**Bag palletizing robot arm cell**

**Who needs it**
- Small feed mills, seed houses and mineral packers still stack filled bags by hand. Backs suffer, and crews are hard to find.
- Their repair rooms have a lathe, a drill and a welder, and no robot specialist.
- We expect to sell 40 cells a year.

**What it does**
- A robot arm in a fenced cell takes bags off the packing line and stacks them on pallets.
- The arm must later take other tools and hold work at any angle.

**Load and pace**
- 180 kg at the tool flange, gripper included
- Reach 2,700 mm to the wrist centre
- Paper or woven bags, dusty and soft: up to 50 kg, about 550 x 300 mm, 100 to 150 mm thick
- 300 bags an hour, two shifts a day

**What it must fit**
- Two pallet places, 1,200 x 800 mm; stacks up to 1,400 mm above the floor
- Packing line: bags arrive lengthwise, carried 520 mm above the floor
- Tool flange: ISO 9409-1-160, six M10
- Supply: 400 V three-phase, 6 bar air. The controller cabinet is bought separately and stands outside the fence.

**Limits**
- Floor area 6.0 x 5.5 m, line connection included
- Delivered mass under 2,000 kg, cabinet excluded
- Indoors, 5 to 40 °C, in fine dust
- Loss of power or air must drop neither the arm nor the bag
- Guarding to ISO 10218-2

**Service**
- Wear parts are catalogue items, and can be changed without special machines.

**Cost**
- Works cost no more than €60,000 per cell, without the cabinet

---

**What the load asks of the arm**

The worst static case is the arm straight out and level, with the 180 kg centred 300 mm beyond the flange. I estimate 80 kg for the wrist, 220 kg for the forearm with its motors and 200 kg for the link arm. About the shoulder that gives (180 x 2.88 + 80 x 2.35 + 220 x 1.35 + 200 x 0.6) x 9.81 = 11.0 kN m. The pace allows 12 s per bag, so the swing between line and pallet has to take only a small part of that.

**Why a six-axis arm**

A gantry over both pallets would be simple, but its legs stand where pallet trucks drive, and it would need a wrist as well to tilt a tool. A four-axis palletizer stacks well but keeps the tool plumb. The brief wants work held at any angle, so I choose six axes.

The shoulder sits 350 mm out and 750 mm up. The link is 1,250 mm long, and the wrist lies 1,100 mm along the forearm and 55 mm below the elbow. Reach is 350 + 1,250 + √(1,100² + 55²) = 2,701 mm.

**Carrying the shoulder without a huge motor**

A 36 N m motor through a 189:1 cycloidal reducer gives 36 x 189 x 0.85 = 5.8 kN m, which I rate at 5,700 N m. That is about half of what is needed. A motor twice as large would cost more and need a larger amplifier, so a counterbalancer carries the rest.

A coil spring would have to store about 9.6 kJ. At some 145 J/kg that is about 65 kg of spring. A hydropneumatic cylinder stores the same work in two 2.9 kg accumulators, though the cylinder's own weight comes on top. Its 70 mm piston and 40 mm rod give π/4 x (70² − 40²) x 13.7 MPa = 35.5 kN. With the link level the lever is 183 mm, so it gives 6.5 kN m. That leaves 4.5 kN m for the motor. The most it has to hold is about 5.4 kN m, with the arm stretched out to the rear and the link some 35° above level. With the link upright the rod points almost through the shoulder axis and gives almost no torque, as it should.

A quick stroke may reach 170 bar. The barrel is thinnest at its seal seat, 5 mm, where the hoop stress is 17 x 80 / (2 x 5) = 136 MPa in C45. A 250 bar burst plug protects the circuit.

**The other axes**

Two motor sizes cover all six axes, which keeps both price and spares down.

| Axis | Total ratio | Rated torque | Static need |
|---|---|---|---|
| A1 | 186 | 5,600 N m | inertia only |
| A2 | 189 | 5,700 N m | 5,400 N m |
| A3 | 199 | 6,000 N m | 4,000 N m |
| A4, A5 | 137 | 1,390 N m | about 1,000 N m |
| A6 | 97 | 980 N m | small, load centred |

Stretched out, the arm has roughly 3,400 kg m² about A1. The reducer's peak of 9,800 N m brings it to 95°/s in about 0.6 s.

A1 turns ±185°. A fixed stop can't allow more than a full turn, so the column's pin pushes a sliding block along a bar, up to 89 mm from its middle, onto a rubber buffer.

**Keeping the wrist light**

Three 11 kg motors at the wrist would load the shoulder with 33 x 9.81 x 2.35 = 760 N m. Behind the elbow they add about 280 N m and help to balance the forearm. The price is three shafts, one inside another, with belts and bevel gears in the wrist.

The inner shaft is 25 mm thick and about 1.03 m between supports. Alone it would whirl near 2,900 rpm, and its motor runs at 3,000. Two small bearings in a rubber ring steady it at half length, which should lift that to about 5,500 rpm.

The A5 reducer bolts to an 18 mm aluminium cheek. Full preload would crush the metal under the screw heads, so four 10 mm spring dowels share the torque. At the 2,600 N m peak they could carry it alone: 2,600 / (4 x 0.064) = 10 kN each, or about 60 MPa on the cheek.

**Picking up a soft, dusty bag**

Suction leaks on woven cloth, and side clamps squeeze the bag out of shape. I carry it from below on two combs of six tines, which swing in between the conveyor's rollers. Tines and rollers share a pitch of 101.6 mm. With 60 mm rollers and 14 mm tines, 13.8 mm stays free on each side.

A press plate holds the bag down with up to 750 N. With 490 N of bag, each tine takes 103 N. Even with all of it at the tip, 234 mm out, the stress is 103 x 234 / 269 mm³ = 90 MPa in S355. Each lift swings it by ±45 MPa, which even doubled at the socket stays below the steel's endurance of about 200 MPa. The load tries to open each comb with about 52 N m; its 50 mm air cylinder holds 1,178 N x 78 mm = 92 N m. Between plate and tines there is room for 70 to 170 mm of bag.

A torn hose would take the cylinder's force away, so a lock in its front cap catches the rod at full stroke. It has to hold 52 / 0.078 = 667 N and is rated for 1,000 N. Air at the opening port frees it, and throttles let the closing air out slowly, so that the lock is free before the load comes on it. The arm lifts only when the switches show both combs fully shut.

**Castings, sheet and bar at forty a year**

The cost aim rules out dies and large moulds at this volume.

- **Base, column and link arm:** ductile iron, sand cast with cores, then milled. Patterns are affordable, and hollow, drafted shapes come out in one piece.
- **Forearm, wrist fork and swing housing:** sand-cast A356 in T6. Every kilogram at the wrist costs 23 N m at the shoulder.
- **Drive shafts, flange and cartridges:** C45, turned or ground. Stop pins and balancer pins are 42CrMo4.
- **Boxes, brackets, gripper frame and conveyor:** laser-cut sheet and plate with sawn tube and bar, bent or welded.
- **Hose clamps and protector ring:** sintered PA12, without a mould.
- **Wrist buffer:** pressed rubber in a simple two-plate mould, for its two saddles.

Motors, reducers, bearings, belts, bevel gears, air cylinders, rollers and the tool swivel are bought.

**Cables and hoses**

The looms rise through the hollow A1 reducer to a mast. About 0.8 m of free length takes the twist, 230° per metre. Two conduits pass the shoulder and swing round the elbow in a wide bow. A spring retractor holds the tool hose, and a swivel with a slip ring passes air and signals across A6.

**Assembly and service**

The column, first reducer and base go together first, then the shoulder drive and link arm. The balancer slides in empty from the rear and is filled in place. The forearm arrives with its wrist already built, and gripper, conveyor and fence follow.

Motors come off with four screws each, but they hold the brakes, so the arm is propped first. Before A2's motor comes off, the balancer's oil is let out too: without a tool the level arm pulls down with only 5.9 kN m against its 6.5. Gauge cartridges find each axis's reference position again. The pinion and pulleys slide on warm, so they need no press.

**Check against the brief**

- **Payload, 180 kg:** to be tested. The static motor torques suffice as tabled, except that A2's isn't shown: it has only about 5 % to spare and the masses are estimates. Where A2's motor has most to hold, gas charged at 20 °C also gives some 0.2 kN m less at 5 °C. The masses must be worked out part by part, and the balancer's charge or A2's motor raised if they don't fit. The reducers' tilting loads need a sum against their ratings and a test too.
- **Reach:** met, 2,701 mm.
- **Bags:** met for size and tine strength; grip on real bags, and their landing after a drop of up to 200 mm, are to be tested.
- **300 bags an hour:** to be tested. Two 115° swings take about 3.6 s of the 12 s.
- **Two shifts:** to be tested. At the far end of A3 the elbow hoses bend to an estimated 88 and 68 mm radius, which shortens their life. Where that is below the maker's least radius, the bow must be lengthened or A3's travel cut. The life of reducers and bearings is still to be worked out.
- **Pallets and stack:** met. With the tines at 1,500 mm, A5 needs about 114° of its 125° at the far corner. One pallet place has a guide on one side only, and must get a second.
- **Line height:** met, 520 mm; slotted feet adjust it by about 20 mm either way.
- **Work at any angle, tool flange:** met, with six axes and the ISO 9409-1-160 pattern.
- **Supply:** met, 400 V and 6 bar.
- **Floor area:** met, about 5.2 x 4.9 m as drawn; the missing guards must fit in the 0.8 and 0.6 m left.
- **Mass:** to be tested on the scales. The estimate is 1,782 kg, of which 515 kg for gripper, conveyor, pallet guides and fence is rough. The missing guards and the taller fence come on top, and have to stay within the 218 kg that are left.
- **Dust and temperature:** to be tested. Bearings are sealed, boxes gasketed and chains cased in. Feed dust can burn, so the buyer must be asked whether the cell stands in an explosion zone.
- **Loss of power or air:** to be tested. Motor brakes close without power, valves keep their position, and a check valve with a hand vent for service holds the air. It sits at the valves' inlet, so a hose torn beyond it still empties a comb cylinder. There the end lock keeps the comb shut under the bag, with 1,000 N against the 667 N needed.
- **Guarding:** missed as delivered. The openings have no interlocked guards, the arm reaches past the 1,500 mm fence, and people can reach over it. Before release, the guards must be made part of the cell, and the fence's height worked out to ISO 13857 together with travel limits that the cabinet, and the resolver board that feeds it, keep safely; guards and a taller fence add mass.
- **Service:** missed in part. Bearings, belts, seals and motors are catalogue items, but the protector ring and the retractor's bushes are made for this cell. A bought hose guide and retractor must replace them before release. The bonded wrist buffer is made for it too, but A5 meets it only past the ends of its travel, so it isn't a wear part; whether it stops A5 from full speed is to be tested. Changing the pressed-in bearings with a repair room's tools is to be tested.
- **Cost:** not costed, so the €60,000 isn't shown; quotes for castings and bought parts must be added up first. Two motor sizes, sand castings, cut sheet and the balancer serve it.

The changes due before release aren't in the model yet: it still lacks the interlocked guards, the taller fence, the safe travel limits, the second pallet guide, and the bought hose guide and retractor.

One question stays open in the gripper. Its tines dip about 34 mm as they open, and they stand outside the bag. Beside a bag already placed they must clear its top, so the new bag drops by its own thickness and about 50 mm more. If trial bags burst or land askew, the tines must draw out flat instead of swinging.

design.py (build123d, millimetres) builds the pieces and their assembly, and ends with product, the parts list, where each made piece names the folder of its shop programs. Part 1 of 6:

FILE: design.py
"""Bag palletizing cell: a six-axis robot of 2,700 mm reach, its fork gripper, the roller conveyor, pallet guides and fence."""

import functools
import math
from bisect import bisect
from collections import namedtuple
from itertools import accumulate

from build123d import *


def polar(r, angle):
    return r * math.cos(math.radians(angle)), r * math.sin(math.radians(angle))


def ring(d, count, start=0):
    return [polar(d / 2, start + 360 * k / count) for k in range(count)]


def grid(along, across):
    return sorted({(u * along / 2, v * across / 2) for u in (-1, 1) for v in (-1, 1)})


# ---------------------------------------------------------------- sizes

# Shop standards
PITCH = {3: 0.5, 4: 0.7, 5: 0.8, 6: 1, 8: 1.25, 10: 1.5, 12: 1.75, 16: 2, 24: 3}
TAP_DRILL = {3: 2.5, 4: 3.3, 5: 4.2, 6: 5, 8: 6.8, 10: 8.5, 12: 10.2, 16: 14, 24: 21}
CLEARANCE = {3: 3.4, 4: 4.5, 5: 5.5, 6: 6.6, 8: 9, 10: 11, 12: 13.5, 16: 17.5, 24: 26}
COUNTERBORE = {6: 11, 8: 15, 10: 18}
CAP_HEAD = {3: (5.5, 2.5), 4: (7, 3), 5: (8.5, 4), 6: (10, 5), 8: (13, 6), 10: (16, 8), 12: (18, 10), 16: (24, 14)}  # ISO 4762: head, key
BUTTON_HEAD = {5: (9.5, 2.75, 3), 6: (10.5, 3.3, 4), 8: (14, 4.4, 5)}  # ISO 7380: head, height, key
NUT = {4: (7, 3.2, 5), 6: (10, 5.2, 7), 8: (13, 6.8, 9.2), 10: (16, 8.4, 11.4), 12: (18, 10.8, 14.4)}  # ISO 10511: across flats, hexagon, height
WASHER = {8: (16, 8.4, 1.6), 10: (20, 10.5, 2), 12: (24, 13, 2.5)}  # ISO 7089: outside, bore, thickness
STANDOFF_HOLE, CLINCH_HOLE, PLUG_LENGTH = 4.2, 6.4, 8  # for M3, M5 and DIN 906 M10x1
KEY_WIDTH, KEY_HEIGHT, KEY_SUNK, CROSS_KEY = 8, 5, 3, 22  # DIN 6885-3; on the tubes the wall sets the size, and the hubs are shrunk on too
SPLINES, SPLINE_ROOT, SPLINE_WIDTH, SPLINE_LENGTH = 6, 26, 6, 47  # ISO 14 6x26x30
DRILL_POINT = 0.6  # of the radius
REAM_STOCK, LEAD_IN, SLIP, PRESS, SHRINK = 0.3, 0.8, 0.06, 0.03, 0.08
DRAFT, STOCK = math.tan(math.radians(1.5)), 3

# Axes
SHOULDER_OUT, SHOULDER_UP, LINK_LENGTH, FOREARM_LENGTH, FOREARM_DROP, FLANGE_OUT = 350, 750, 1250, 1100, 55, 230
POSE_A2, POSE_A3, POSE_A5 = -152, 149, 4.5
LIMITS = {"A1": (-185, 185), "A2": (-152, 0), "A3": (-119, 155), "A4": (-350, 350), "A5": (-125, 125), "A6": (-350, 350)}
PAYLOAD = 180
RATIOS = {"A1": 52, "A2": 189, "A3": 199, "A4": 99, "A5": 137, "A6": 70}  # of the reducers

# Servomotors: flange on z = 0, shaft along +Z
Motor = namedtuple("Motor", "name rating square length flange pilot bolts m shaft reach key kg")
MAIN_MOTOR = Motor("Main motor", "36 N m, 3000 rpm, 16 A", 192, 290, 16, 180, 215, 12, 30, 58, None, 26)
WRIST_MOTOR = Motor("Wrist motor", "12 N m, 3000 rpm, 7 A", 126, 195, 12, 110, 145, 8, 25, 72, (46, 44), 11)
MOTOR_PILOT, MOTOR_SEAL_SEAT = 4, 1.5

# The gear rooms are filled with fluid grease, and their flat joints laid in sealant
# Cycloidal reducers: the case's flange bears on z = 0, the output lies toward +Z
Reducer = namedtuple("Reducer", "name flange spigot carrier back thick out gear sun bore pilot case_m case_holes out_m out_holes kg")
FORK_HOLES = tuple(polar(70, side + a) for side in (90, 270) for a in (-33, -11, 11, 33))
REDUCER_1 = Reducer("Reducer A1", 520, 430, 380, 35, 30, 115, 16, 130, 100, 180, 16, tuple(ring(480, 16, 11.25)), 16, tuple(ring(300, 12, 15)), 105)
REDUCER_2 = Reducer("Reducer A2", 440, 370, 330, 60, 28, 62, 16, 36, 0, 120, 12, tuple(ring(405, 20, 9)), 16, tuple(ring(220, 12, 15)), 85)
REDUCER_3 = Reducer("Reducer A3", 350, 290, 256, 48, 25, 65, 16, 36, 0, 100, 12, tuple(ring(322, 16, 11.25)), 16, tuple(ring(170, 12, 15)), 50)
REDUCER_4 = Reducer("Reducer A4", 250, 200, 176, 40, 17, 42, 8, 62, 47, 100, 8, tuple(ring(230, 16, 11.25)), 12, FORK_HOLES, 15)
REDUCER_5 = Reducer("Reducer A5", 228, 182, 156, 16, 14, 32, 8, 30, 0, 0, 8, tuple(ring(207, 12, 15)), 10, tuple(ring(128, 8, 22.5)), 9)
REDUCER_6 = Reducer("Reducer A6", 196, 154, 134, 20, 15, 36, 8, 36, 0, 40, 8, tuple(ring(177, 12, 15)), 10, tuple(ring(75, 8, 22.5)), 7)
PILOT, CENTRING_RECESS, A5_DOWELS = 8, (80, 4), ring(128, 4)  # A5 slides in between the cheeks, and is centred in a recess

# Ball and roller bearings: bore, outside, width
BEARINGS = {"6005": (25, 47, 12), "6006": (30, 55, 13), "6805": (25, 37, 7), "6207": (35, 72, 17), "6309": (45, 100, 25), "61909": (45, 68, 12),
            "6705": (25, 32, 4), "61913": (65, 90, 13), "61914": (70, 100, 16), "61822": (110, 140, 16), "22207": (35, 72, 23)}
SEATS = {size: (round(outside * (0.9994 if size == "22207" else 0.9998), 2), width) for size, (_, outside, width) in BEARINGS.items()}  # P7 and N7

# Base and skirt
BASE_TOP, BASE_UNDER = 190, 160
BASE_OUTSIDE = [(0, -STOCK), (501, -STOCK), (500, 38, 10), (466, 102, 12), (438, 104, 3), (430, 136, 5), (412, 136, 5), (406, 102, 10),
                (335, 102, 30), (215, BASE_TOP + STOCK, 15), (0, BASE_TOP + STOCK)]
BASE_INSIDE = [(0, -40), (432, -40), (428, 40), (415, 80, 20), (327, 80, 40), (215, BASE_UNDER - STOCK, 20), (0, BASE_UNDER - STOCK)]
ANCHORS, ANCHOR_SEAT = [polar(470, side + a) for side in (45, 135, 225, 315) for a in (-10, 10)], 40
DRAINS, DRAIN = ring(740, 4, 45), 8
SKIRT_TOP, SKIRT_SHEET, SKIRT_BEND = 300, 1.5, 6
SKIRT = [(372, 0), (391, 0), (438, 194)]  # its inside: radius, depth
SKIRT_SCREWS, SKIRT_SCREW_UP = range(15, 360, 90), 120
CABLE_TUBE, CABLE_TUBE_LENGTH, TUBE_SEAL, TUBE_SEAL_TOP = 96, 275, (95, 125, 12), 415

# End stops: pins with their seat and reach; under the skirt, the pin of A1 trails a block along a bar
STOP_PIN, STOP_DRILL, STOP_PINS, BUFFER = 50, 49.5, {"A1": (48, 42), "A2": (60, 60), "A3": (70, 90)}, 66
TRAIL_BEARING, TRAIL_RADIUS, TRAIL_UP, TRAIL_BAR, TRAIL_BLOCK, TRAIL, TRAIL_BUFFER = 125, 310, 225, 40, 60, 89, 25
TRAIL_LUGS, TRAIL_LUG_TOP, TRAIL_RIB, TRAIL_SCREW, TRAIL_NOTCH = (146, 180), 260, (24, 185), 163, (12, -165)

# Boxes: length, width, depth
BOX_SHEET, GASKET, LID_PLAY, CONNECTOR_BOX, BOARD_BOX = 2.5, 3.5, 1.5, (420, 210, 130), (220, 180, 60)
BOX_FLOOR, BOX_FRONT, BOX_SCREWS, DUCT, DUCT_UP, DUCT_LENGTH = 66, -490, [(-545, -80), (-545, 80)], 90, 195, 95
BOARD_BOX_AT, BOARD_BOX_SCREWS = (-375, 105, 395), grid(120, 140)
BOARD, BOARD_HOLES, BOARD_BACK, BOARD_UP, PLUG_PITCH = (180, 84), grid(168, 56), -20, 18, 22
PLUG_ROW = [PLUG_PITCH * (k - 3) for k in range(7)]
MOTOR_SOCKET_AT, BULKHEADS = (-35, 65), {"Data socket": (55, 25), "Tool socket": (0, 16), "Air inlet": (-55, 16)}
STRAIN_SCREWS = [(-590, 256), (-550, 262)]
EARTH_STUD = (70, 70)

# Rotating column
COLUMN_UNDER, COLUMN_RIM, MOTOR_1_FACE, CHEEK_BACK = BASE_TOP + REDUCER_1.out, 308, 418, 200
DECK = [(0, COLUMN_UNDER - STOCK), (266, COLUMN_UNDER - STOCK), (268, COLUMN_RIM), (402, COLUMN_RIM), (401, 326, 8), (378, 331, 14),
        (362, 372, 22), (230, 404, 80), (0, 410)]
DECK_GROOVE = [(269, 280), (358, 280), (356, 318), (346, 356, 12), (271, 373, 12)]
DECK_ROOM = [(0, 270), (211, 270), (211, 345), (206, 385, 6), (66, 385), (66, 398), (60, 398), (60, 450), (0, 450)]
CHEEK = [(0, REDUCER_2.out - STOCK), (243, REDUCER_2.out - STOCK, 8), (243, 112, 40), (222, 176, 30), (140, 190, 12), (134, CHEEK_BACK + STOCK, 4), (0, CHEEK_BACK + STOCK)]
CHEEK_ROOM = [(0, 40), (181, 40), (181, 98), (202, 108, 6), (196, 152, 18), (84, 170, 8), (84, 230), (0, 230)]
PEDESTAL = [(326, -20, 374, -30, 238, 2.4), (385, 12, 358, 18, 226, 2.8), (440, 45, 362, 55, 206, 3.5), (520, 75, 428, 67, 186, 4),
            (600, 98, 505, 69, 174, 4.5), (740, 122, 560, 72, 160, 5)]  # z, x0, x1, y0, y1, n
PEDESTAL_POCKET = [(82, 412, 25), (318, 412, 25), (480, 625, 15), (135, 625, 15)]
SPUR_MODULE, PINION_TEETH, WHEEL_TEETH, SPUR_WIDTH, BACKLASH, MOTOR_1_BEARING = 2.5, 28, 100, 22, 0.12, 130
MOTOR_1_AT = polar(SPUR_MODULE * (PINION_TEETH + WHEEL_TEETH) / 2, MOTOR_1_BEARING)
CENTRE_BEARING_UP, MAST_SCREWS, MAST_TOP = 385, [(88, -14), (88, 14)], 930
MAST_SHEET, MAST_TIES = 6, (30, 2)
# The balancer's near ear: z, rear edge, front edge outside and inside, inner face, radius of the front edge, outer face
EAR_ROWS = [(COLUMN_RIM, -520, 50, 270, -215, 330, -406), (332, -519, 0, 195, -248, 250, -405.4), (360, -518, -92, 25, -298, 110, -404.7), (388, -516, -148, -88, -333, 45, -404),
            (420, -512, -184, -160, -348, 20, -403.2), (460, -503, -212, -204, -352, 12, -402.2), (590, -468, -294, -292, -355.5, 10, -399), (660, -450, -338, -338, -357.5, 10, -397),
            (686, -435, -360, -360, -359, 10, -395.5), (697, -418, -378, -378, -362, 9, -392.5), (701, -409, -387, -387, -367, 8, -387.5)]
EAR_UNDERSIDE, EAR_CHIN, EAR_FACE = [(-450, 415), (-412, 415), (-400, 386, 25), (-275, COLUMN_RIM)], [(-560, 415), (-285, 415), (-55, COLUMN_RIM)], -400
RIB_FACE, HOSE_PADS, HOSE_PAD_TOP = -50, {"front": ((325, -27), 0), "side": ((150, 262), 70)}, 385
EAR_HOLES, TOOLING_HOLES = [(-400, 438), (-255, 438)], [(160, 470), (290, 450)]  # for the fixture
DECK_HOLES = [polar(315, a) for a in (84, 162, 205, 228, 250, 288)]  # for the fixture
DECK_PLUGS, CHEEK_PLUGS = [polar(150, a) for a in (190, 300)], grid(0, 224)  # grease goes in at one until it comes out at the other
BUFFER_RADIUS, BUFFER_ANGLES, LUG_RADIUS, LUG_ANGLE, LUG_SPAN = 262, (28.5, -156.5), 243, 220, 18
STOP_LUG = polar(LUG_RADIUS, LUG_ANGLE)

# Link arm: origin on A2, X along the link, Z toward its back; rows x, y0, y1, z0, z1, n, mid
LINK_HUB, LINK_HEAD, LINK_WALL = 225, 147, 15
ELBOW_FACE, SHOULDER_FLOOR, ELBOW_FLOOR = -190, -40, -222
LINK_ROWS = [(-LINK_HUB, -140, -3, -LINK_HUB, LINK_HUB, 7, 0), (10, -200, -3, -225, 222, (5, 7), 0), (85, -268, -3, -224, 200, (3.2, 6), 0),
             (170, -308, -7, -220, 160, (2.3, 5), 0), (270, -336, -18, -212, 134, (2, 5), 0), (450, -375, -50, -196, 132, (1.9, 5), 0),
             (730, -406, -115, -166, 130, (1.9, 5), 0), (1020, -403, -182, -140, 130, (2, 5), 0), (1110, -385, -193, -139, 138, (2.6, 5), 0),
             (1215, -290, -193, -145, 145, 5, 0), (LINK_LENGTH + LINK_HEAD, -262, -193, -LINK_HEAD, LINK_HEAD, 7, 0)]
SHOULDER_CUP = [(0, 0), (196, 0, 8), (202, 85), (272, 280), (272, 320), (0, 320)]
CUP_RIM = [(-10, -148), (115, -148, 40), (165, -200), (-10, -200)]
ELBOW_CUP = [(0, 0), (130, 0, 6), (135, 42), (205, 165), (205, 200), (0, 200)]
CREST_AT, CREST_OUT, CREST_RADIUS, CREST_WALL = 845, -387, 2300, 16
COVER_ENDS, COVER_WIDTH, COVER_SHEET, COVER_SCREWS, COVER_SCREW_SPAN = (275, 1030), 116, 2, (310, 650, 995), 84
SHOULDER_COVER, SHOULDER_COVER_WALL, SHOULDER_COVER_SEAT, SHOULDER_COVER_SCREWS = 394, 8, 30, ring(330, 3, 60)
SHOULDER_DISH, BUTTRESS_UP = [(0, 24), (142, 24, 100), (220, 76)], 105
BUTTRESS = ([(20, -190, 14), (170, 60, 14), (170, 230), (-235, 230), (-180, 10, 14)], [(25, 75, 14), (40, 100, 14), (40, 230), (-40, 230), (-10, 110, 14)])  # foot, top
LINK_BOSSES, LINK_BOSS_SPAN = [(350, -331), (510, -362)], 184
CRANK, CRANK_FACE, CRANK_PIN, CRANK_SEAT = (-25, 190), -180, 40, 70
NOTCH_FACES = (-17.5, -184)

# Counterbalancer: origin between its trunnions, X toward the crank pin
# Charged to 80 bar with the link arm upright, it gives 6.5 kN m at 137 bar with it level; a quick stroke reaches 170 bar and 44 kN,
# which is 16 kN in each of the grade 8.8 tie rods. It is fitted empty, then filled at the lower coupling and bled at the upper one;
# with 56 bar of nitrogen, 0.6 l of oil stays in reserve.
BALANCER_BAR = 170
TRUNNION = (-385, -205, 610)
HOUSING_ENDS, HOUSING_HALF, HOUSING_SIDE, HOUSING_RIDGE, HOUSING_ARCH, HOUSING_SHEET = (-205, 412), 141, 97, 188, 200, 2
END_PLATE, YOKE, HOUSING_SCREW_UP, TRUNNION_PIN, TRUNNION_SEAT, BAND = 12, 60, 80, 40, 80, 48
BORE, BARREL, ROD, ROD_LENGTH, ROD_THREAD, PISTON, EYE, EYE_THICK = 70, 90, 40, 370, 30, 44, 84, 40
SPIGOT, SPIGOT_SEAL, PRESSURE_GAUGE, COUPLINGS = (30, 14), (25, 3), [(0, -64)], grid(0, 208)
HEAD_AT, HEAD, BARREL_ENDS, TIE_RODS, ACCUMULATORS = 338, (110, 250, 60), (36, 350), grid(80, 80), grid(0, 194)
BARREL_SEAL, BARREL_SEAL_SEAT, OIL_WAY, GLAND_AT, ROD_SEAL, ROD_GUIDE, LIP = (74, 3), (80, 2.4), 21, 30, 8, 14, 0.5

# Forearm: origin on A4 under the elbow; rows x, z0, z1, y0, y1, n, mid
FOREARM_BACK, FOREARM_END, FOREARM_SIDE, FOREARM_WALL, TUBE = -258, 560, 125, 14, 250
FOREARM_ROWS = [(FOREARM_BACK - STOCK, -250, 252, -96, 96, 8, 0), (-170, -246, 258, -105, 105, 6, 0), (-40, -215, 254, -112, 112, 4.4, 0),
                (90, -175, 218, -116, 116, 3.3, 0), (220, -142, 162, -121, 121, 2.5, 0), (340, -128, 131, -124, 124, 2.1, 0),
                (450, -125, 125, -125, 125, 2, 0), (FOREARM_END + STOCK, -125, 125, -125, 125, 2, 0)]
MOTOR_PLATE, MOTOR_PITCH, MOTOR_PLATE_SCREWS = 20, 172, grid(152, 120) + grid(152, 344)
MOTOR_SHIFT, NUT_BAR, BELT_WINDOWS, WINDOW, WINDOW_FACE = (-6, 1), (20, 120, 10), [(-195, -110), (-195, 110)], 72, 98
ROOT_END, ROOT_FLANGE, ROOT_PILOT, ROOT_SCREWS = 723, 23, 130, ring(165, 12, 15)
FOREARM_HOLES, CUP_HOLES = grid(40, 198), ring(136, 4, 45)  # for the fixture; those in the floor of the gear cup are plugged
ELBOW_BUFFER, ELBOW_BRACKET_SCREWS, RETRACTOR_SCREWS = (240, 133), [(435, 60), (485, 60)], [(-170, 205), (150, 150)]

# Wrist drive: three shafts, one in another, and HTD 8M belts
INNER_SHAFT, MIDDLE_SHAFT, OUTER_SHAFT, STEADY_AT = 25, 45, 65, 305
BELT_PITCH, BELT_WIDTH, BELT_CORD, SMALL_PULLEY, LARGE_PULLEY, PULLEY = 8, 20, 0.686, 26, 36, 25
BELT_BACK, TENSIONER, TENSIONER_AT, TENSIONER_THROW, TENSIONER_SEAT = 2.4, 24, (-120, 9), 4, 18.5
ROOT_SEAL, MIDDLE_SEAL, CROSS_SEAL, RING_SEAL = (OUTER_SHAFT, 85, 10), (MIDDLE_SHAFT, 52, 4), (30, 42, 7), (30, 47, 7)
PULLEY_6_AT, PULLEY_4_AT, SLEEVE_AT, SLEEVE, SLEEVE_SCREW = FOREARM_BACK - 2, FOREARM_BACK + 27, -240, 70, 52
Bevel = namedtuple("Bevel", "module teeth face bore hub back")
LARGE_BEVEL, SMALL_BEVEL, SHORT_BEVEL = Bevel(3, 30, 16, 25, 42, 62), Bevel(2.5, 24, 13, 25, 42, 62), Bevel(2.5, 24, 13, 25, 42, 37)
HOLLOW_BEVEL = LARGE_BEVEL._replace(bore=MIDDLE_SHAFT, hub=60)
BEVEL_SCREW, PULLEY_SCREW = 52, 13

# Wrist: origin at its centre
APEX, CHEEK_IN, CHEEK_OUT, NECK_WALL, NECK_FRONT, CHEEK_RADII = -240, 94, 112, -311, -190, (72, 98)
FORK_BACK = ROOT_END + REDUCER_4.out - FOREARM_LENGTH
NECK = 104  # fork and covers share one skin, which starts round at this radius; rows x, half height, half width, n
WRIST_ROWS = [(-420, NECK, NECK, 2), (-319, NECK, NECK, 2), (-303, NECK, 124, 2), (-284, NECK, 144, 2.1), (-255, NECK, 154, 2.3), (-200, NECK, 158, 2.5),
              (-120, 108, 159, 2.7), (-40, 115, 158, 2.8), (0, 116, 157, 2.8), (45, 107, 152, 2.7), (80, 84, 135, 2.5), (98, 62, 112, 2.3), (108, 42, 86, 2.2)]
NECK_SCREWS, NECK_COVER, NECK_PLUG, COVER_RIM, COVER_SINK, PLATE_FIELD = grid(116, 146), 5, (-212, NECK), 10, 22, (-190, -65, -34, 34)
WRIST_BUFFER, WRIST_OVERRUN, NOSE_BEARINGS = 22, 0.5, (72, 116)
GAUGE_EAR = (117, 108)  # radius, bearing
NOSE_GAP, SPACERS = NOSE_BEARINGS[1] - NOSE_BEARINGS[0] - BEARINGS["6207"][2], {"outer": (71.8, 64), "inner": (43, 35.1)}
CARTRIDGE, CARTRIDGE_FACE, CARTRIDGE_FLANGE, CARTRIDGE_SCREWS, CHEEK_BEARING = (62, 111), 81, 12, ring(84, 4, 45), 94.5
SWING_FACE, NOSE_FACE, SWING_RADIUS, SWING_PLUGS = CHEEK_IN - REDUCER_5.out, 165, 123, ring(140, 2, 90)
FLANGE, FLANGE_PILOT, FLANGE_SCREWS, FLANGE_PIN = 200, 100, ring(160, 6, 30), [(80, 0)]  # ISO 9409-1-160-6-M10

# Hoses, clamps and the tool hose's retractor
POWER_HOSE, SIGNAL_HOSE, POWER_CONDUIT, SIGNAL_CONDUIT = 55, 41, "conduit 42", "conduit 31"
CLAMP, CLAMP_HOLES, CLAMP_SCREWS = (160, 36, 25), ((30, POWER_HOSE), (-35, SIGNAL_HOSE)), grid(140, 0)
CLAMP_REACH, CLAMP_SHEET, LOWER_CLAMP, LOWER_CLAMP_LEAN, LOWER_POST = 112, 8, (155, -35), 20, 160
# Both clamps at the elbow point outward, so that the hoses swing round with the forearm in one wide bow and take A3 as twist
UPPER_CLAMP, UPPER_CLAMP_LEAN, UPPER_CLAMP_TILT, UPPER_BEND, UPPER_POST, UPPER_POSTS = (-40, -46), 40, 42, -38, 100, grid(0, 104)
ELBOW_SHELF, ELBOW_SHELF_RISE, ELBOW_CLAMP_OUT, ELBOW_CLAMP_TURN = (460, 122), 15, 160, 20
PROTECTOR, PROTECTOR_AT, PROTECTOR_TILT, PROTECTOR_TURN, PROTECTOR_SCREWS = (88, 60, 48), (655, 172, 132), 22, 10, grid(84, 0)  # outside, bore, width
RETRACTOR_AT, RETRACTOR_TILT, RETRACTOR, RETRACTOR_TRAVEL, COLLARS, RETRACTOR_SHEET = (-55, 335), 11, (70, 370), 150, (10, 340), 5
TIE_SLOTS, PLATE_TIES, DUCT_TIES = [(200, 176), (200, 213), (200, 243), (-110, 213)], {"fore": (200, 195, 228), "aft": (-110, 198, 226)}, [(228, 72), (312, 12)]
COLLAR_UP, COLLAR_SCREWS, BUSH, SEAT = 55, 60, 20, 30
SEAT_SCREWS, SEAT_GRIP, SEAT_RIBS, CORRUGATION = 52, 7, 5, 5
SPRING, SPRING_WIRE, SPRING_TURNS, SPRING_ENDS = 58, 4, 12, (BUSH + 10 + SEAT, RETRACTOR[1] - BUSH - 10)
SWIVEL, SWIVEL_BLOCK, SWIVEL_FLOOR, SWIVEL_PIN, SWIVEL_PORTS = (184, 216), 112, 45, [(105, 30)], [(-28, -46), (0, -46)]
HOSE_HOLDER_AT, HOSE_HOLDER_UP, SWIVEL_INLETS_UP = 222, 64, 20  # the hose comes in along A5

# Gripper: origin on the tool flange, X outward, Z along the bag
ADAPTER, FRAME_BACK, FRAME_SHEET, FRAME_HALF, FRAME_LONG, FRAME_DEEP = 55, 8, 6, 190, 305, 342
COMB_AXIS, COMB_SHAFT, COMB_SWING, COMB_PLATE, COMB_HALF, LEVER, LEVER_UP = (285, -145), 20, 45, 10, 220, 85, 87
TINES, TINE_PITCH, TINE, TINE_OUT, TINE_TIP = 6, 101.6, 14, 255, 137
CARRIER, CARRIER_SHEET, CARRIER_OUT, TINE_BAR, TINE_BAR_THICK, TINE_SOCKET = (25, 165), 10, -77, (95, 165), 20, 45
TINE_BAR_SCREWS, CYLINDER_PIVOT, CLEVIS_PIN = [(130, -195), (130, 195)], (206, 150), 12
PRESS_AT, PRESS_STROKE, PRESS_POSTS, PRESS_SCREWS, GUIDE_AT, GUIDE_SCREWS = 360, 100, 130, grid(70, 30), 128, (-220, 0, 220)
VALVES_AT, VALVE_SCREWS = (0, -205), grid(150, 0)
GUIDE_HALF, GUIDE_LIP = 180, 200  # 10 clear of each side of the conveyor's lane, with a lead-in of 30

# Conveyor: origin on the floor under its stop end
CONVEYOR_AT, CONVEYOR_TURN, BED, BED_HALF, BED_SHEET, BED_UP = (1712, -25), 3, 1570, 410, 8, (350, 515)
ROLLERS, ROLLER, ROLLER_UP, FIRST_ROLLER, SPROCKET, CHAIN_ROWS = 15, 60, 490, 105, 48, (372, 392)
ROLLER_X = [FIRST_ROLLER + k * TINE_PITCH for k in range(ROLLERS)]
LEG, LEG_X, LEG_ENDS, RAIL_UP, FOOT, FOOT_SHEET = 60, (40, 1515), (70, 440), 185, 120, 6
FOOT_TOE, FOOT_TOP, FOOT_SCREWS, FOOT_SLOT = 80, 175, [(-15, 125), (15, 125)], 50
TAIL_SCREWS = [(y, z) for y in (-392, 392) for z in (385, 475)]
DRIVE_AT, DRIVE_SCREWS, DRIVE_SHIFT = (316, 288), ring(165, 4, 45), 5
SENSOR_UP = 565
GUIDE_POSTS, GUIDE_ROD_UP, BAG_GUIDE = (867, 1273), 595, [(750, -170), (1300, -170), (1530, -250)]
STOP_TOP, STOP_SCREWS, GUARD_SCREWS = 672, grid(0, 540), [(x, 507) for x in (156, 765, 1070, 1477)]
GUARD_TOP = 548  # its short leg clears the punch
DRIVE_CASE, TRAY_UP, DRIVE_GUARD_SCREWS = (72, 440), 450, [(110, 365), (400, 365)]

# Pallet stations: corner and heading of each floor guide
FLOOR_GUIDES, FLOOR_GUIDE = [((443, 962), 88), ((922, -1870), 90), ((4, -1950), 0)], (90, 60, 6, 780)
PALLET, PALLET_AT = (1200, 800, 144), ((-148, 1368), -2)

# Fence: first post, then heading and length of each bay; its openings need interlocked guards on site
FENCES = [((-405, -2365), [(0, 1250), (0, 1250), (0, 570), (92.3, 1890), (92.3, 1120), (92.3, 1780), (183, 570), (183, 1200), (183, 1200)]),
          ((-1794, 456), [(274.5, 1200)])]
POST, POST_WALL, POST_CORNER, POST_TOP, RAIL, RAIL_AT, CLEAT_HOLE, CONVEYOR_BAY, LOW_RAIL_AT = 60, 5, 7.5, 1500, (40, 60), 1275, 58, 1120, 845
WIRE, WIRE_PITCH, MESH_ROWS, MESH_FOLDS, MESH_ENDS, CLIP_UP = 4, 58, 150, (130, 780, 1420), (40, 1510), (330, 950, 1200)

# ---------------------------------------------------------------- features

ADD, CUT, KEEP = Mode.ADD, Mode.SUBTRACT, Mode.INTERSECT
ON_PLANE = (Align.CENTER, Align.CENTER, Align.MIN)
CENTRE = [(0, 0)]
Feature = namedtuple("Feature", "kind plane points d depth more")
FEATURES, _open_pieces = {}, []


def piece(build):
    """Builds a piece once, and keeps the list of its machined features with it."""

    @functools.cache
    @functools.wraps(build)
    def built(*sizes):
        _open_pieces.append([])
        part = build(*sizes)
        FEATURES[id(part)] = _open_pieces.pop()
        return part

    return built


def features(part):
    return FEATURES[id(part)]


def note(kind, plane, points, d, depth, **more):
    if _open_pieces:
        _open_pieces[-1].append(Feature(kind, plane, list(points), d, depth, more))


def facing(way, x=0, y=0, z=0):
    """The plane through a point that looks along "+X", "-Y" and so on."""
    normal = Vector(*((1 if way[0] == "+" else -1) * (way[1] == a) for a in "XYZ"))
    return Plane((x, y, z), x_dir=(0, 1, 0) if way[1] == "X" else (1, 0, 0), z_dir=normal)


def outline(corners):
    """A sketch through corners (u, v) or (u, v, radius)."""
    with BuildSketch(mode=Mode.PRIVATE) as sketch:
        turn = sum(a[0] * b[1] - a[1] * b[0] for a, b in zip(corners, [*corners[1:], corners[0]]))
        Polygon(*[c[:2] for c in (corners if turn > 0 else corners[::-1])], align=None)
        for u, v, radius in (c for c in corners if len(c) == 3):
            fillet(sketch.vertices().sort_by_distance((u, v, 0))[0], radius)
    return sketch.sketch


def oblong(u0, u1, v0, v1, radius=0):
    return [(u, v, radius) if radius else (u, v) for u, v in ((u0, v0), (u1, v0), (u1, v1), (u0, v1))]


def oval(r0, r1, span):
    """A sketch round two circles, at the origin and at span along u."""
    lean = math.degrees(math.acos((r0 - r1) / span))
    (u0, v0), (u1, v1) = polar(r0, lean), polar(r1, lean)
    with BuildSketch(mode=Mode.PRIVATE) as sketch:
        with BuildLine():
            ThreePointArc((u0, v0), (-r0, 0), (u0, -v0))
            Line((u0, -v0), (span + u1, -v1))
            ThreePointArc((span + u1, -v1), (span + r1, 0), (span + u1, v1))
            Line((span + u1, v1), (u0, v0))
        make_face()
    return sketch.sketch


def wrapped(wheels, out):
    """A sketch that runs anticlockwise round wheels (u, v, radius), that far out; a negative radius presses in from outside."""
    spans = []
    for (u0, v0, r0), (u1, v1, r1) in zip(wheels, [*wheels[1:], wheels[0]]):
        lean = math.degrees(math.atan2(v1 - v0, u1 - u0) - math.acos((r0 - r1) / math.hypot(u1 - u0, v1 - v0)))
        spans.append((Vector(u0, v0) + Vector(polar(r0 + out, lean)), Vector(u1, v1) + Vector(polar(r1 + out, lean))))
    with BuildSketch(mode=Mode.PRIVATE) as sketch:
        with BuildLine():
            for (start, end), (following, _) in zip(spans, [*spans[1:], spans[0]]):
                Line(start, end)
                TangentArc(end, following, tangent=end - start)
        make_face()
    return sketch.sketch


def slab(shape, thickness, plane=Plane.XY, mode=ADD):
    """Extrudes a sketch or a list of corners from a plane."""
    return extrude(plane * (outline(shape) if isinstance(shape, list) else shape), thickness, dir=plane.z_dir, mode=mode)


def block(x0, x1, y0, y1, z0, z1, radius=0, mode=ADD):
    return slab(oblong(x0, x1, y0, y1, radius), z1 - z0, Plane.XY.offset(z0), mode)


def discs(d, start, end, plane=Plane.XY, points=CENTRE, mode=ADD):
    with Locations(*[plane.location * Pos(u, v, min(start, end)) for u, v in points]):
        return Cylinder(d / 2, abs(end - start), align=ON_PLANE, mode=mode)


def revolved(profile, plane=Plane.XY, mode=ADD):
    """Revolves corners (radius, height) about the plane's normal."""
    return revolve(plane.location * (Plane.XZ * outline(profile)), Axis(plane.origin, plane.z_dir), mode=mode)


def stepped(steps, start, lead, sign):
    """Corners of a run of diameters (d, end), with a lead-in chamfer on every outer corner."""
    radii, corners = [d / 2 for d, _ in steps], []
    for k, (r, (_, end)) in enumerate(zip(radii, steps)):
        before, after = (min(lead, sign * (r - radii[n]) / 2) if 0 <= n < len(steps) else lead for n in (k - 1, k + 1))
        corners += [(r - sign * before, start), (r, start + before)] if r and before > 0 else [(r, start)]
        corners += [(r, end - after), (r - sign * after, end)] if r and after > 0 else [(r, end)]
        start = end
    return corners


def turned(outside, inside=0, start=0, lead=LEAD_IN):
    """A round body along Z from diameters (d, end); inside is one bore or such a list too."""
    bores = inside if isinstance(inside, list) else [(inside, outside[-1][1])]
    outer, inner = stepped(outside, start, lead, 1), stepped(bores, start, lead, -1)
    note("turned", Plane.XY, CENTRE, max(d for d, _ in outside), outside[-1][1] - start, outer=outer, inner=inner)
    revolved(outer + inner[::-1])


def sunk(profile, plane, points):
    tool = revolved(profile, mode=Mode.PRIVATE)
    add([plane.location * Pos(u, v) * tool for u, v in points], mode=CUT)


def drilled(plane, points, d, depth, above=0):
    """Clearance holes through depth; above is metal that may stand over the plane."""
    note("drilled", plane.offset(above), points, d, depth + above)
    discs(d, above, -depth, plane, points, CUT)


def spotfaced(plane, points, d, above):
    """Flat seats for screw heads on the plane, sunk through what lies above it."""
    note("spotfaced", plane.offset(above), points, d, above)
    discs(d, 0, above, plane, points, CUT)


def dimpled(plane, points, d, depth):
    """Shallow holes that end in the drill's point."""
    note("drilled", plane, points, d, depth - 0.5)
    sunk([(0, 0), (d / 2, 0), (d / 2, -depth), (0, -depth - d / 2 * DRILL_POINT)], plane, points)


def notched(plane):
    """The conical seat into which a gauge cartridge's pin drops when its axis is zeroed."""
    dimpled(plane.offset(1), CENTRE, 6.6, 2)


def counterbored(plane, points, m, sink, depth):
    drilled(plane, points, CLEARANCE[m], depth)
    spotfaced(plane.offset(-sink), points, COUNTERBORE[m], sink)


def tapped(plane, points, m, depth, through=False, above=0, fine=0):
    """Threads at their major diameter, coarse or of a fine pitch; a blind one is drilled three pitches deeper."""
    pitch, drill = (fine, m - fine) if fine else (PITCH[m], TAP_DRILL[m])
    note("tapped", plane.offset(above), points, m, depth + above, through=through, pitch=pitch, drill=drill, fine=fine)
    core, floor = drill / 2, -depth - 3 * pitch
    end = [(0, -depth)] if through else [(core, -depth), (core, floor), (0, floor - core * DRILL_POINT)]
    sunk([(0, above), (m / 2, above), (m / 2, -depth), *end], plane, points)


def ported(plane, points, depth, above=0):
    """Passages for oil or grease, with the thread of a DIN 906 plug."""
    tapped(plane, points, 10, PLUG_LENGTH + 2, above=above, fine=1)
    drilled(plane, points, 7.5, depth, above)


def reamed(plane, points, d, depth, through=False):
    """Holes for pins and bearings."""
    note("reamed", plane, points, d, depth, through=through)
    core = (d - REAM_STOCK) / 2
    end = [(0, -depth)] if through else [(core, -depth), (0, -depth - core * DRILL_POINT)]
    sunk([(0, 0), (d / 2 + LEAD_IN, 0), (d / 2, -LEAD_IN), (d / 2, -depth), *end], plane, points)


def stop_seat(plane, points, axis):
    """The seat of a stop pin: drilled, then bored to size."""
    depth, core = STOP_PINS[axis][0] + 2, STOP_DRILL / 2
    drilled(plane, points, STOP_DRILL, depth - 0.5, STOCK)
    bored(plane, STOP_PIN, depth, STOP_DRILL, points)
    sunk([(0, -depth), (core, -depth), (0, -depth - core * DRILL_POINT)], plane, points)


def bored(plane, d, depth, cored=0, points=CENTRE, lead=LEAD_IN):
    """A seat with a lead-in chamfer; cored is the hole that is there before."""
    note("bored", plane, points, d, depth, cored=cored, lead=lead)
    mouth = [(d / 2 + lead, 0), (d / 2, -lead)] if lead else [(d / 2, 0)]
    sunk([(0, 0), *mouth, (d / 2, -depth), (0, -depth)], plane, points)


def faced(plane, d, stock, cored=0, points=CENTRE, walled=False):
    """A round machined face on the plane; walled, if metal stands round it."""
    note("faced", plane.offset(stock), points, d, stock, cored=cored, walled=walled)
    discs(d, 0, stock, plane, points, CUT)


def skimmed(plane, u0, u1, v0, v1, stock):
    """An open machined face on the plane."""
    note("skimmed", plane.offset(stock), [(u0, v0), (u1, v1)], 0, stock)
    slab(oblong(u0, u1, v0, v1), stock, plane, CUT)


def backfaced(plane, d, depth, hole):
    """A face on the far side of a wall, depth under the plane, cut through a hole."""
    note("backfaced", plane, CENTRE, d, depth, hole=hole)
    discs(d, -depth, -depth - 2 * STOCK, plane, mode=CUT)


def pocketed(sketch, depth, plane, count=1):
    """A milled pocket down from the plane, count times round its normal."""
    note("pocketed", plane, CENTRE, 0, depth, sketch=plane * sketch, count=count)
    tool = slab(sketch, -depth, mode=Mode.PRIVATE)
    add([plane.location * Rot(0, 0, 360 * k / count) * tool for k in range(count)], mode=CUT)


def key_shape(length):
    with BuildSketch(mode=Mode.PRIVATE) as sketch:
        SlotOverall(length, KEY_WIDTH, rotation=90)
    return sketch.sketch


def keyseat(d, middle, length):
    """Seat for a DIN 6885 key on the +X side of a shaft along Z."""
    plane = facing("+X", d / 2, 0, middle)
    note("keyseat", plane, CENTRE, KEY_WIDTH, KEY_SUNK, length=length)
    slab(key_shape(length), KEY_HEIGHT, plane.offset(-KEY_SUNK), CUT)


def fitted_key(d, middle, length=CROSS_KEY):
    """The key that a bought shaft comes with."""
    slab(key_shape(length), KEY_HEIGHT, facing("+X", d / 2 - KEY_SUNK, 0, middle))


def keyway(d, start, end):
    """DIN 6885 keyway on the +X side of a bore along Z."""
    reach, width = d / 2 + KEY_HEIGHT - KEY_SUNK + 0.3, KEY_WIDTH + 0.02
    note("keyway", Plane.XY.offset(end), CENTRE, width, end - start, reach=reach)
    block(0, reach, -width / 2, width / 2, start, end, mode=CUT)


def spline_outline(play=0):
    half, reach = (SPLINE_WIDTH + play) / 2, MAIN_MOTOR.shaft / 2 + 0.2
    tooth = [(reach, -half), (reach, half), (half / math.tan(math.pi / SPLINES), half)]
    return [tuple(Vector(p).rotate(Axis.Z, 360 * k / SPLINES))[:2] for k in range(SPLINES) for p in tooth]


def splineway(start, end):
    """The grooves for a main motor's shaft in a bore along Z."""
    note("splineway", Plane.XY.offset(end), spline_outline(0.02), SPLINE_ROOT, end - start)
    slab(spline_outline(0.02), end - start, Plane.XY.offset(start), CUT)


def cut_out(sheet, thickness):
    """Marks the piece as it leaves laser and brake; what follows is machined."""
    note("blank", Plane.XY, CENTRE, 0, thickness, blank=sheet.part)


def sawn(length, start=0, **section):
    """A length of stock along Z: round, tube, rect, box or angle."""
    note("sawn", Plane.XY, CENTRE, 0, length, section=section, start=start)
    kind, wall, end = section["type"], section.get("wall", 0), start + length
    if kind == "angle":
        w, h = section["w"], section["h"]
        return slab([(0, 0), (w, 0), (w, wall), (wall, wall), (wall, h), (0, h)], length, Plane.XY.offset(start))
    for inset, mode in [(0, ADD), (wall, CUT)][:1 + bool(wall)]:
        if kind in ("round", "tube"):
            discs(section["d"] - 2 * inset, start, end, mode=mode)
        else:
            w, h = section["w"] / 2 - inset, section["h"] / 2 - inset
            block(-w, w, -h, h, start, end, max(section.get("r", 0) - inset, 0), mode)


def ground(d, start, end, inside=False):
    """A ground journal or bore on a shaft along Z."""
    note("ground", Plane.XY, CENTRE, d, end - start, start=start, inside=inside)
    revolved(oblong(0 if inside else d, d / 2, start, end), mode=CUT)


def stud(m, length, pitch=0, start=0):
    """The threaded stud of a bought part, down from its face."""
    note("stud", Plane.XY.offset(start), CENTRE, m, length, pitch=pitch)
    discs(m, start, start - length)


def hexagon(flats, start, end, mode=ADD):
    slab(ring(flats / math.cos(math.radians(30)), 6), end - start, Plane.XY.offset(start), mode)


def threaded(m, length, end):
    """An outside thread that starts at one end of a turned piece."""
    note("threaded", Plane.XY, CENTRE, m, length, end=end)


def folded(path, thickness, radius):
    """Section of a bent sheet: one face runs through path (u, v) or (u, v, inner radius), and the metal lies to its left."""
    points = [Vector(*p[:2]) for p in path]
    ways = [(b - a).normalized() for a, b in zip(points, points[1:])]
    near, far = [], []
    for given, p, a, b in zip(path, points, [ways[0], *ways], [*ways, ways[-1]]):
        q = p + Vector(-a.Y - b.Y, a.X + b.X) * (thickness / (1 + a.dot(b)))
        inner, turn = given[2] if len(given) > 2 else radius, a.cross(b).Z
        near.append((p.X, p.Y, inner + thickness * (turn > 0)) if abs(turn) > 1e-6 else (p.X, p.Y))
        far.append((q.X, q.Y, inner + thickness * (turn < 0)) if abs(turn) > 1e-6 else (q.X, q.Y))
    return outline(near + far[::-1])


# ---------------------------------------------------------------- sculpted bodies


def section(x, y0, y1, z0, z1, n, mid, spans):
    """The outline across X at x: y0 to y1 wide at height mid, z0 to z1 high, with draft along Z; n is how full it is toward y0 and y1."""
    y, edges = y0 + (y1 - y0) * n[1] / sum(n), []
    for high in (z1 - mid, z0 - mid):
        leans, fine = [DRAFT * abs(high) * min(max(power - 2, 0), 1) for power in n], []
        for k in range(401):
            across, up = polar(1, k * 180 / 400)
            side = across > 0
            rise = up ** (2 / n[side]) if 0 < k < 400 else 0
            half = (y1 - y if side else y - y0) - leans[side] * rise
            fine.append(Vector(x, y + half * math.copysign(abs(across) ** (2 / n[side]), across), mid + high * rise))
        run = [0, *accumulate((b - a).length for a, b in zip(fine, fine[1:]))]
        spots = [(bisect(run, s := run[-1] * k / spans) - 1, s) for k in range(1, spans)]
        points = [fine[0], *(fine[i] + (fine[i + 1] - fine[i]) * ((s - run[i]) / (run[i + 1] - run[i])) for i, s in spots), fine[-1]]
        ways = [Vector(0, -lean, way * high).normalized() * (run[-1] / spans) for way, lean in ((1, leans[1]), (-1, leans[0]))]
        edges.append(Edge.make_spline(points, ways, parameters=list(range(spans + 1)), scale=False))
    return Wire(edges)


def barrel_end(row, depth):
    """Rows that close an end as a barrel about Y."""
    x, y0, y1, z0, z1, n, mid = row
    return [(x + depth * (1 - math.sqrt(1 - f * f)), y0, y1, mid + (z0 - mid) * f, mid + (z1 - mid) * f, n, mid)
            for f in (0.12, 0.2, 0.3, 0.4, 0.5, 0.6, 0.7, 0.8, 0.87, 0.93, 0.97, 0.99, 1)]


def even(rows, count):
    """Rows at even steps, on curves that pass through the given ones and never overshoot them."""
    flat = [(*r[:5], *(r[5] if isinstance(r[5], tuple) else (r[5], r[5])), r[6]) for r in rows]
    steps = [math.hypot(b[0] - a[0], max(abs(v - u) for u, v in zip(a[1:5], b[1:5]))) for a, b in zip(flat, flat[1:])]
    rates = [[(v - u) / h for u, v in zip(a, b)] for a, b, h in zip(flat, flat[1:], steps)]
    slopes = [rates[0], *([2 * p * q / (p + q) if p * q > 0 else 0 for p, q in zip(a, b)] for a, b in zip(rates, rates[1:])), rates[-1]]
    out = []
    for i in range(count):
        s, k = i * sum(steps) / (count - 1), 0
        while k < len(steps) - 1 and s > steps[k]:
            s, k = s - steps[k], k + 1
        t, h = s / steps[k], steps[k]
        r = [(1 + 2 * t) * (1 - t) ** 2 * a + t * (1 - t) ** 2 * h * p + t * t * (3 - 2 * t) * b + t * t * (t - 1) * h * q
             for a, b, p, q in zip(flat[k], flat[k + 1], slopes[k], slopes[k + 1])]
        out.append((*r[:5], (r[5], r[6]), r[7]))
    return out


def body(rows, start=0, end=0, count=20, at=Plane.XY, spans=12):
    """A smooth solid along X through rows (x, y0, y1, z0, z1, n, mid); start and end are the radii of barrel ends."""
    rows = [(*r[:6], r[6] if len(r) > 6 else (r[3] + r[4]) / 2) for r in rows]
    rows = (barrel_end(rows[0], start) if start else rows[:1]) + rows[1:-1] + (barrel_end(rows[-1], -end)[::-1] if end else rows[-1:])
    return Solid.make_loft([at * section(*r, spans) for r in even(rows, count)])


def hollow(rows, wall):
    """The rows of the room inside a body."""
    return [(x, y0 + wall, y1 - wall, z0 + wall, z1 - wall, *rest) for x, y0, y1, z0, z1, *rest in rows]


def boss(plane, d, length, radius=6, flare=0, points=CENTRE, mode=ADD):
    """A cast boss with its top on the plane, drafted and with a rounded edge."""
    shape = revolved([(0, 0), (d / 2, 0, radius), (d / 2 + length * DRAFT + flare, -length), (0, -length)], mode=Mode.PRIVATE)
    add([plane.location * Pos(u, v) * shape for u, v in points], mode=mode)


def ridged(plane, d, length):
    """A cast boss that lies across the pull, which is the plane's V: its machining stock rises to a ridge, for draft."""
    with BuildPart(mode=Mode.PRIVATE) as pad:
        rise, edge = d / 2 * math.tan(math.radians(1)), d / 2 + 1
        slab([(-edge, STOCK), (0, STOCK + rise), (edge, STOCK), (edge, -length), (0, -length - rise), (-edge, -length)], d + 2, Plane.YZ.offset(-edge))
        discs(d, 20, -length - 20, mode=KEEP)
    add(plane.location * pad.part)


def mound(foot, top, height, plane, radius=6, mode=ADD):
    """A cast wall, rib or pad that narrows from one outline to another, with its top edge rounded."""
    ends = [(plane.offset(z) * (outline(shape) if isinstance(shape, list) else shape)).wire() for shape, z in ((foot, 0), (top, height))]
    solid = Solid.make_loft(ends, ruled=True)
    add(solid.fillet(radius, solid.faces().sort_by(Axis(plane.origin, plane.z_dir))[-1].edges()) if radius else solid, mode=mode)


def less(shape, *tools):
    with BuildPart(mode=Mode.PRIVATE) as rest:
        add(shape)
        for tool in tools:
            add(tool, mode=CUT)
    return rest.part



WORLD = Location()
SHOULDER = Pos(SHOULDER_OUT, 0, SHOULDER_UP)
LINK = SHOULDER * Rot(0, POSE_A2, 0)
ELBOW = LINK * Pos(LINK_LENGTH, 0, 0) * Rot(0, POSE_A3, 0)
FOREARM = ELBOW * Pos(0, 0, -FOREARM_DROP)
FORK = FOREARM * Pos(FOREARM_LENGTH, 0, 0)
SWING = FORK * Rot(0, POSE_A5, 0)
GRIPPER = SWING * Pos(FLANGE_OUT, 0, 0)
ROD_SPAN = (LINK * Pos(CRANK[0], TRUNNION[1], CRANK[1])).position - Vector(TRUNNION)
BALANCER = Pos(TRUNNION) * Rot(0, -math.degrees(math.atan2(ROD_SPAN.Z, ROD_SPAN.X)), 0)
CONVEYOR = Pos(CONVEYOR_AT) * Rot(0, 0, CONVEYOR_TURN)


def at(way, x=0, y=0, z=0, spin=0):
    """The place of a piece whose Z points that way."""
    return facing(way, x, y, z).location * Rot(0, 0, spin)


def radial(place, angle, radius, height=0):
    """The plane that looks outward from a place's Z axis."""
    return Plane(place * Rot(0, 0, angle) * at("+X", radius, 0, height))


TRAILING = Rot(0, 0, TRAIL_BEARING) * Pos(TRAIL_RADIUS, 0)

# The pin of each gauge cartridge finds a notch in the other link of its joint: at -90 degrees on A2 and A3, at 0 on the rest
# Those of A1 and A5 sit in castings, the others in holders under two screws of a reducer: bearing, radius, and the reach of a bent holder
GAUGE_PINS, GAUGE_SHEET = {"A1": 124.5, "A2": 49.5, "A3": 32, "A4": 32.5, "A5": 26.5, "A6": 10}, 5
GAUGES = {"A1": Plane(TRAILING * Pos(*TRAIL_NOTCH, 386)), "A5": Plane(at("-Y", y=-CHEEK_OUT) * Pos(polar(*GAUGE_EAR)))}
GAUGE_HOLDERS = {REDUCER_2: (90, 265, 0), REDUCER_3: (90, 215, 0), REDUCER_4: (315, 138, 33), REDUCER_6: (180, 111, 36)}


# ---------------------------------------------------------------- standard and bought parts


@piece
def make_cap_screw(m, length):
    head, key = CAP_HEAD[m]
    with BuildPart() as screw:
        revolved([(0, -length), (m / 2, -length), (m / 2, 0), (head / 2, 0), (head / 2, 0.9 * m), (head / 2 - 0.1 * m, m), (0, m)])
        hexagon(key, 0.45 * m, m, CUT)
    return screw.part


@piece
def make_button_screw(m, length):
    head, height, key = BUTTON_HEAD[m]
    with BuildPart() as screw:
        revolved([(0, -length), (m / 2, -length), (m / 2, 0), (head / 2, 0), (head / 2, 0.25 * height), (0.65 * key, height), (0, height)])
        hexagon(key, 0.4 * height, height, CUT)
    return screw.part


@piece
def make_set_screw(m, length):
    with BuildPart() as screw:
        discs(m, 0, -length)
        hexagon(m / 2, -0.4 * m, 0, CUT)
    return screw.part


@piece
def make_threaded_rod(m, length):
    with BuildPart() as rod:
        discs(m, 0, -length)
    return rod.part


@piece
def make_spring():
    height = SPRING_ENDS[1] - SPRING_ENDS[0] - SPRING_WIRE
    with BuildPart() as spring:
        with BuildLine():
            coil = Helix(height / SPRING_TURNS, height, SPRING / 2, (0, 0, SPRING_WIRE / 2))
        with BuildSketch(Plane(coil @ 0, z_dir=coil % 0)):
            Circle(SPRING_WIRE / 2)
        sweep(is_frenet=True)
    return spring.part


@piece
def make_nut(m):
    flats, thread, height = NUT[m]
    with BuildPart() as nut:
        hexagon(flats, 0, thread)
        revolved([(0, thread), (0.47 * flats, thread), (0.4 * flats, height), (0, height)])
        discs(m, 0, height, mode=CUT)
    return nut.part


@piece
def make_clinch_nut():
    with BuildPart() as nut:
        turned([(CLINCH_HOLE, 0), (8.7, 2)], 5, -0.9, 0)
    return nut.part


@piece
def make_taper_plug():
    with BuildPart() as plug:
        stud(10, PLUG_LENGTH, 1)
        hexagon(5, -4, 0, CUT)
    return plug.part


@piece
def make_round(outside, bore, length):
    """Washers, pins, rods, seals and caps."""
    with BuildPart() as part:
        revolved(oblong(bore / 2, outside / 2, 0, length))
    return part.part


@piece
def make_spring_pin(d, length):
    """As it sits in its hole, with the slot nearly shut."""
    with BuildPart() as pin:
        revolved(oblong(0.3 * d, d / 2 + 0.01, 0, length))
        block(0, d, -0.5, 0.5, 0, length, mode=CUT)
    return pin.part


@piece
def make_lip_seal(outside, bore, width):
    """A U-ring with its lips at z = 0, drawn as they stand before they are squeezed."""
    inner, outer = bore / 2, outside / 2
    with BuildPart() as seal:
        revolved([(inner - LIP, 0), (inner + 1, 0), ((inner + outer) / 2, width / 2), (outer - 1, 0), (outer + LIP, 0), (outer + LIP, width / 2),
                  (outer, width), (inner, width), (inner - LIP, width / 2)])
    return seal.part

@piece
def make_o_ring(bore, cord):
    with BuildPart() as seal:
        Torus((bore + cord) / 2, cord / 2)
    return seal.part


@piece
def make_key(length):
    with BuildPart() as key:
        slab(key_shape(length), KEY_HEIGHT)
    return key.part


@piece
def make_standoff(m, length):
    with BuildPart() as post:
        hexagon(CAP_HEAD[m][0], 0, length)
        stud(m, 1.5 * m)
        tapped(Plane.XY.offset(length), CENTRE, m, 2 * m)
    return post.part


@piece
def make_bearing_ring(size, outer):
    bore, outside, width = BEARINGS[size]
    race = bore + 0.32 * (outside - bore)
    with BuildPart() as bearing:
        revolved(oblong(race / 2 + 0.05, outside / 2, 0, width) if outer else oblong(bore / 2, race / 2, 0, width))
    return bearing.part


@piece
def make_stop_pin(seat, reach):
    with BuildPart() as pin:
        turned([(STOP_PIN + 0.4, reach)], start=-seat)
        ground(STOP_PIN + SHRINK, -seat, reach)
    return pin.part


@piece
def make_steady_ring():
    """Its lips hold the outer rings of two bearings between them."""
    width = 2 * BEARINGS["6705"][2]
    with BuildPart() as steady:
        revolved([*stepped([(30.5, 0), (31.9, width), (30.5, width + 1.5)], -1.5, 0, -1), (36.3 / 2, width + 1.5), (36.3 / 2, -1.5)])
    return steady.part


@piece
def make_spacer(outside, bore):
    """Keeps the two bearings of the A6 input apart."""
    with BuildPart() as spacer:
        turned([(outside, NOSE_GAP)], bore, lead=0.4)
    return spacer.part


@piece
def make_gauge_cartridge(pin):
    with BuildPart() as gauge:
        hexagon(22, 0, 8)
        revolved([(0, 8), (10.5, 8), (10.5, 20, 4), (0, 20)])
        stud(10, 7)
        revolved([(0, -7), (3, -7), (3, 3 * DRILL_POINT - pin), (0, -pin)])
    return gauge.part


def holder_screws(size, turn=0):
    """The two screws of a reducer's case that lie either side of a bearing."""
    return sorted(size.case_holes, key=lambda hole: math.dist(hole, polar(size.flange, turn)))[:2]


def gauge_seat(size):
    _, radius, reach = GAUGE_HOLDERS[size]
    return facing("+X", radius, 0, reach) if reach else facing("-Z", radius)


@piece
def make_gauge_holder(size):
    (_, radius, reach), (u, v) = GAUGE_HOLDERS[size], map(abs, holder_screws(size)[0])
    upper = [(u - 14, v + 11), (u + 11, v + 11, 6), (u + 11, 14, 2), (radius + 14, 14, 8)]
    with BuildPart() as holder:
        slab(upper + [(x, -y, *r) for x, y, *r in upper[::-1]], reach + 12 if reach else GAUGE_SHEET)
        if reach:
            slab(folded([(0, 0), (radius, 0), (radius, reach + 12)], GAUGE_SHEET, GAUGE_SHEET), 100, facing("-Y", y=50), KEEP)
        discs(size.spigot + 2, 0, GAUGE_SHEET, mode=CUT)
        discs(CLEARANCE[size.case_m], 0, GAUGE_SHEET, points=holder_screws(size), mode=CUT)
        cut_out(holder, GAUGE_SHEET)
        tapped(gauge_seat(size), CENTRE, 10, GAUGE_SHEET, through=True)
    return holder.part


def motor_stations(size):
    """Along a motor: where the stator ends, the rear bearing, the brake, the resolver, and the stator's diameter."""
    return -round(0.6 * size.length), -round(0.6 * size.length) - 14, -round(0.84 * size.length), 8 - size.length, round(0.84 * size.square)


def motor_sockets(size):
    """Mouths of the power socket and the resolver socket."""
    return [facing("+X", size.square / 2 + 18, side * 22, 42 - size.length) for side in (-1, 1)]


@piece
def make_motor_case(size):
    stator_end, bearing_end, brake_end, resolver_end, stator = motor_stations(size)
    half, notch = size.square / 2, round(size.bolts / 8 ** 0.5 - CAP_HEAD[size.m][0] / 2 - 2)
    quarter = [(half, notch, 5), (notch, notch, 6), (notch, half, 5)]
    cross = [(u * c - v * s, u * s + v * c, r) for c, s in ((1, 0), (0, 1), (-1, 0), (0, -1)) for u, v, r in quarter]
    with BuildPart() as case:
        block(-half, half, -half, half, -size.flange, 0, half / 4)
        slab(cross, 20 - size.length)
        revolved([(0, -size.length), (half - 12, -size.length, 8), (half - 10, 20 - size.length), (0, 20 - size.length)])
        for seam in (-34, stator_end):
            revolved(oblong(half - 1.5, size.square, seam - 2, seam), mode=CUT)
        discs(size.pilot - SLIP, 0, MOTOR_PILOT - 0.5)
        for mouth, d in zip(motor_sockets(size), (26, 20)):
            discs(d, 0, -20, mouth)
        room = [(size.shaft + 30, brake_end), (stator - 10, bearing_end), (size.shaft + 27, stator_end), (stator, -18), (size.shaft + 27, -4), (size.shaft + 1, MOTOR_PILOT)]
        revolved([(0, resolver_end), *stepped(room, resolver_end, 0, 1), (0, MOTOR_PILOT)], mode=CUT)
        discs(CLEARANCE[size.m], 0, -size.flange, points=ring(size.bolts, 4, 45), mode=CUT)
    return case.part


@piece
def make_motor_stator(size):
    end, *_, d = motor_stations(size)
    with BuildPart() as stator:
        turned([(d - 10, end + 18), (d, -38), (d - 10, -22)], round(0.6 * d) + 2, end + 2, 3)
    return stator.part


@piece
def make_motor_rotor(size):
    stator_end, _, _, resolver_end, stator = motor_stations(size)
    with BuildPart() as rotor:
        turned([(size.shaft - SLIP, stator_end + 0.1), (size.shaft + 8, stator_end + 18), (round(0.6 * stator), -38), (size.shaft + 8, -18.1),
                (size.shaft - SLIP, 0), (size.shaft, size.reach)], start=resolver_end + 2)
        if size.key:
            fitted_key(size.shaft, *size.key)
        else:
            start = size.reach - SPLINE_LENGTH
            add(less(revolved(oblong(SPLINE_ROOT / 2, size.shaft, start, size.reach), mode=Mode.PRIVATE), slab(spline_outline(), size.reach, mode=Mode.PRIVATE)), mode=CUT)
    return rotor.part


def make_motor_bearing(size):
    return make_round(size.shaft + 27, size.shaft, 14)


def make_motor_brake(size):
    _, bearing_end, brake_end, _, stator = motor_stations(size)
    return make_round(stator - 10, size.shaft + 1, bearing_end - brake_end - 2)


def make_motor_resolver(size):
    return make_round(size.shaft + 30, size.shaft + 1, 16)


def reducer_stations(size):
    """Along a reducer: where the discs begin and end, and the case's nose; then the radii of the main bearings' bore and of the cranks."""
    length = size.back + size.out - 4
    return round(0.24 * length) - size.back, round(0.54 * length) - size.back, size.out - 4, round(0.44 * size.carrier), round(size.sun / 4 + 0.21 * size.carrier)


def crank_size(size):
    return round(0.09 * size.carrier)


@piece
def make_reducer_case(size):
    first, last, nose, *_ = reducer_stations(size)
    with BuildPart() as case:
        turned([(size.spigot - SLIP, 0), (size.flange, size.thick), (size.spigot, nose)], [(size.carrier + 1, nose - 4), (size.carrier + 10, nose)], -size.back)
        discs(size.carrier / 30, first, last, points=ring(size.carrier + 1, 40))  # ring pins
        if size is REDUCER_4:  # its nose runs down to the wrist's neck, with the screws sunk in it
            rim = Plane.XY.offset(size.thick)
            revolved([(size.spigot / 2, size.thick), (size.flange / 2, size.thick), (size.flange / 2, size.thick + 7, 12), (NECK + 1, nose), (size.spigot / 2, nose)])
            for u, v in size.case_holes:
                slab(Pos(u, v) * Rot(0, 0, math.degrees(math.atan2(v, u))) * oval(7.5, 7.5, 20), nose, rim, CUT)
            slab(Rot(0, 0, GAUGE_HOLDERS[size][0]) * outline(oblong(size.spigot / 2 - 2, size.flange, -35, 35)), nose, rim, CUT)
        discs(CLEARANCE[size.case_m], 0, size.thick, points=size.case_holes, mode=CUT)
    return case.part
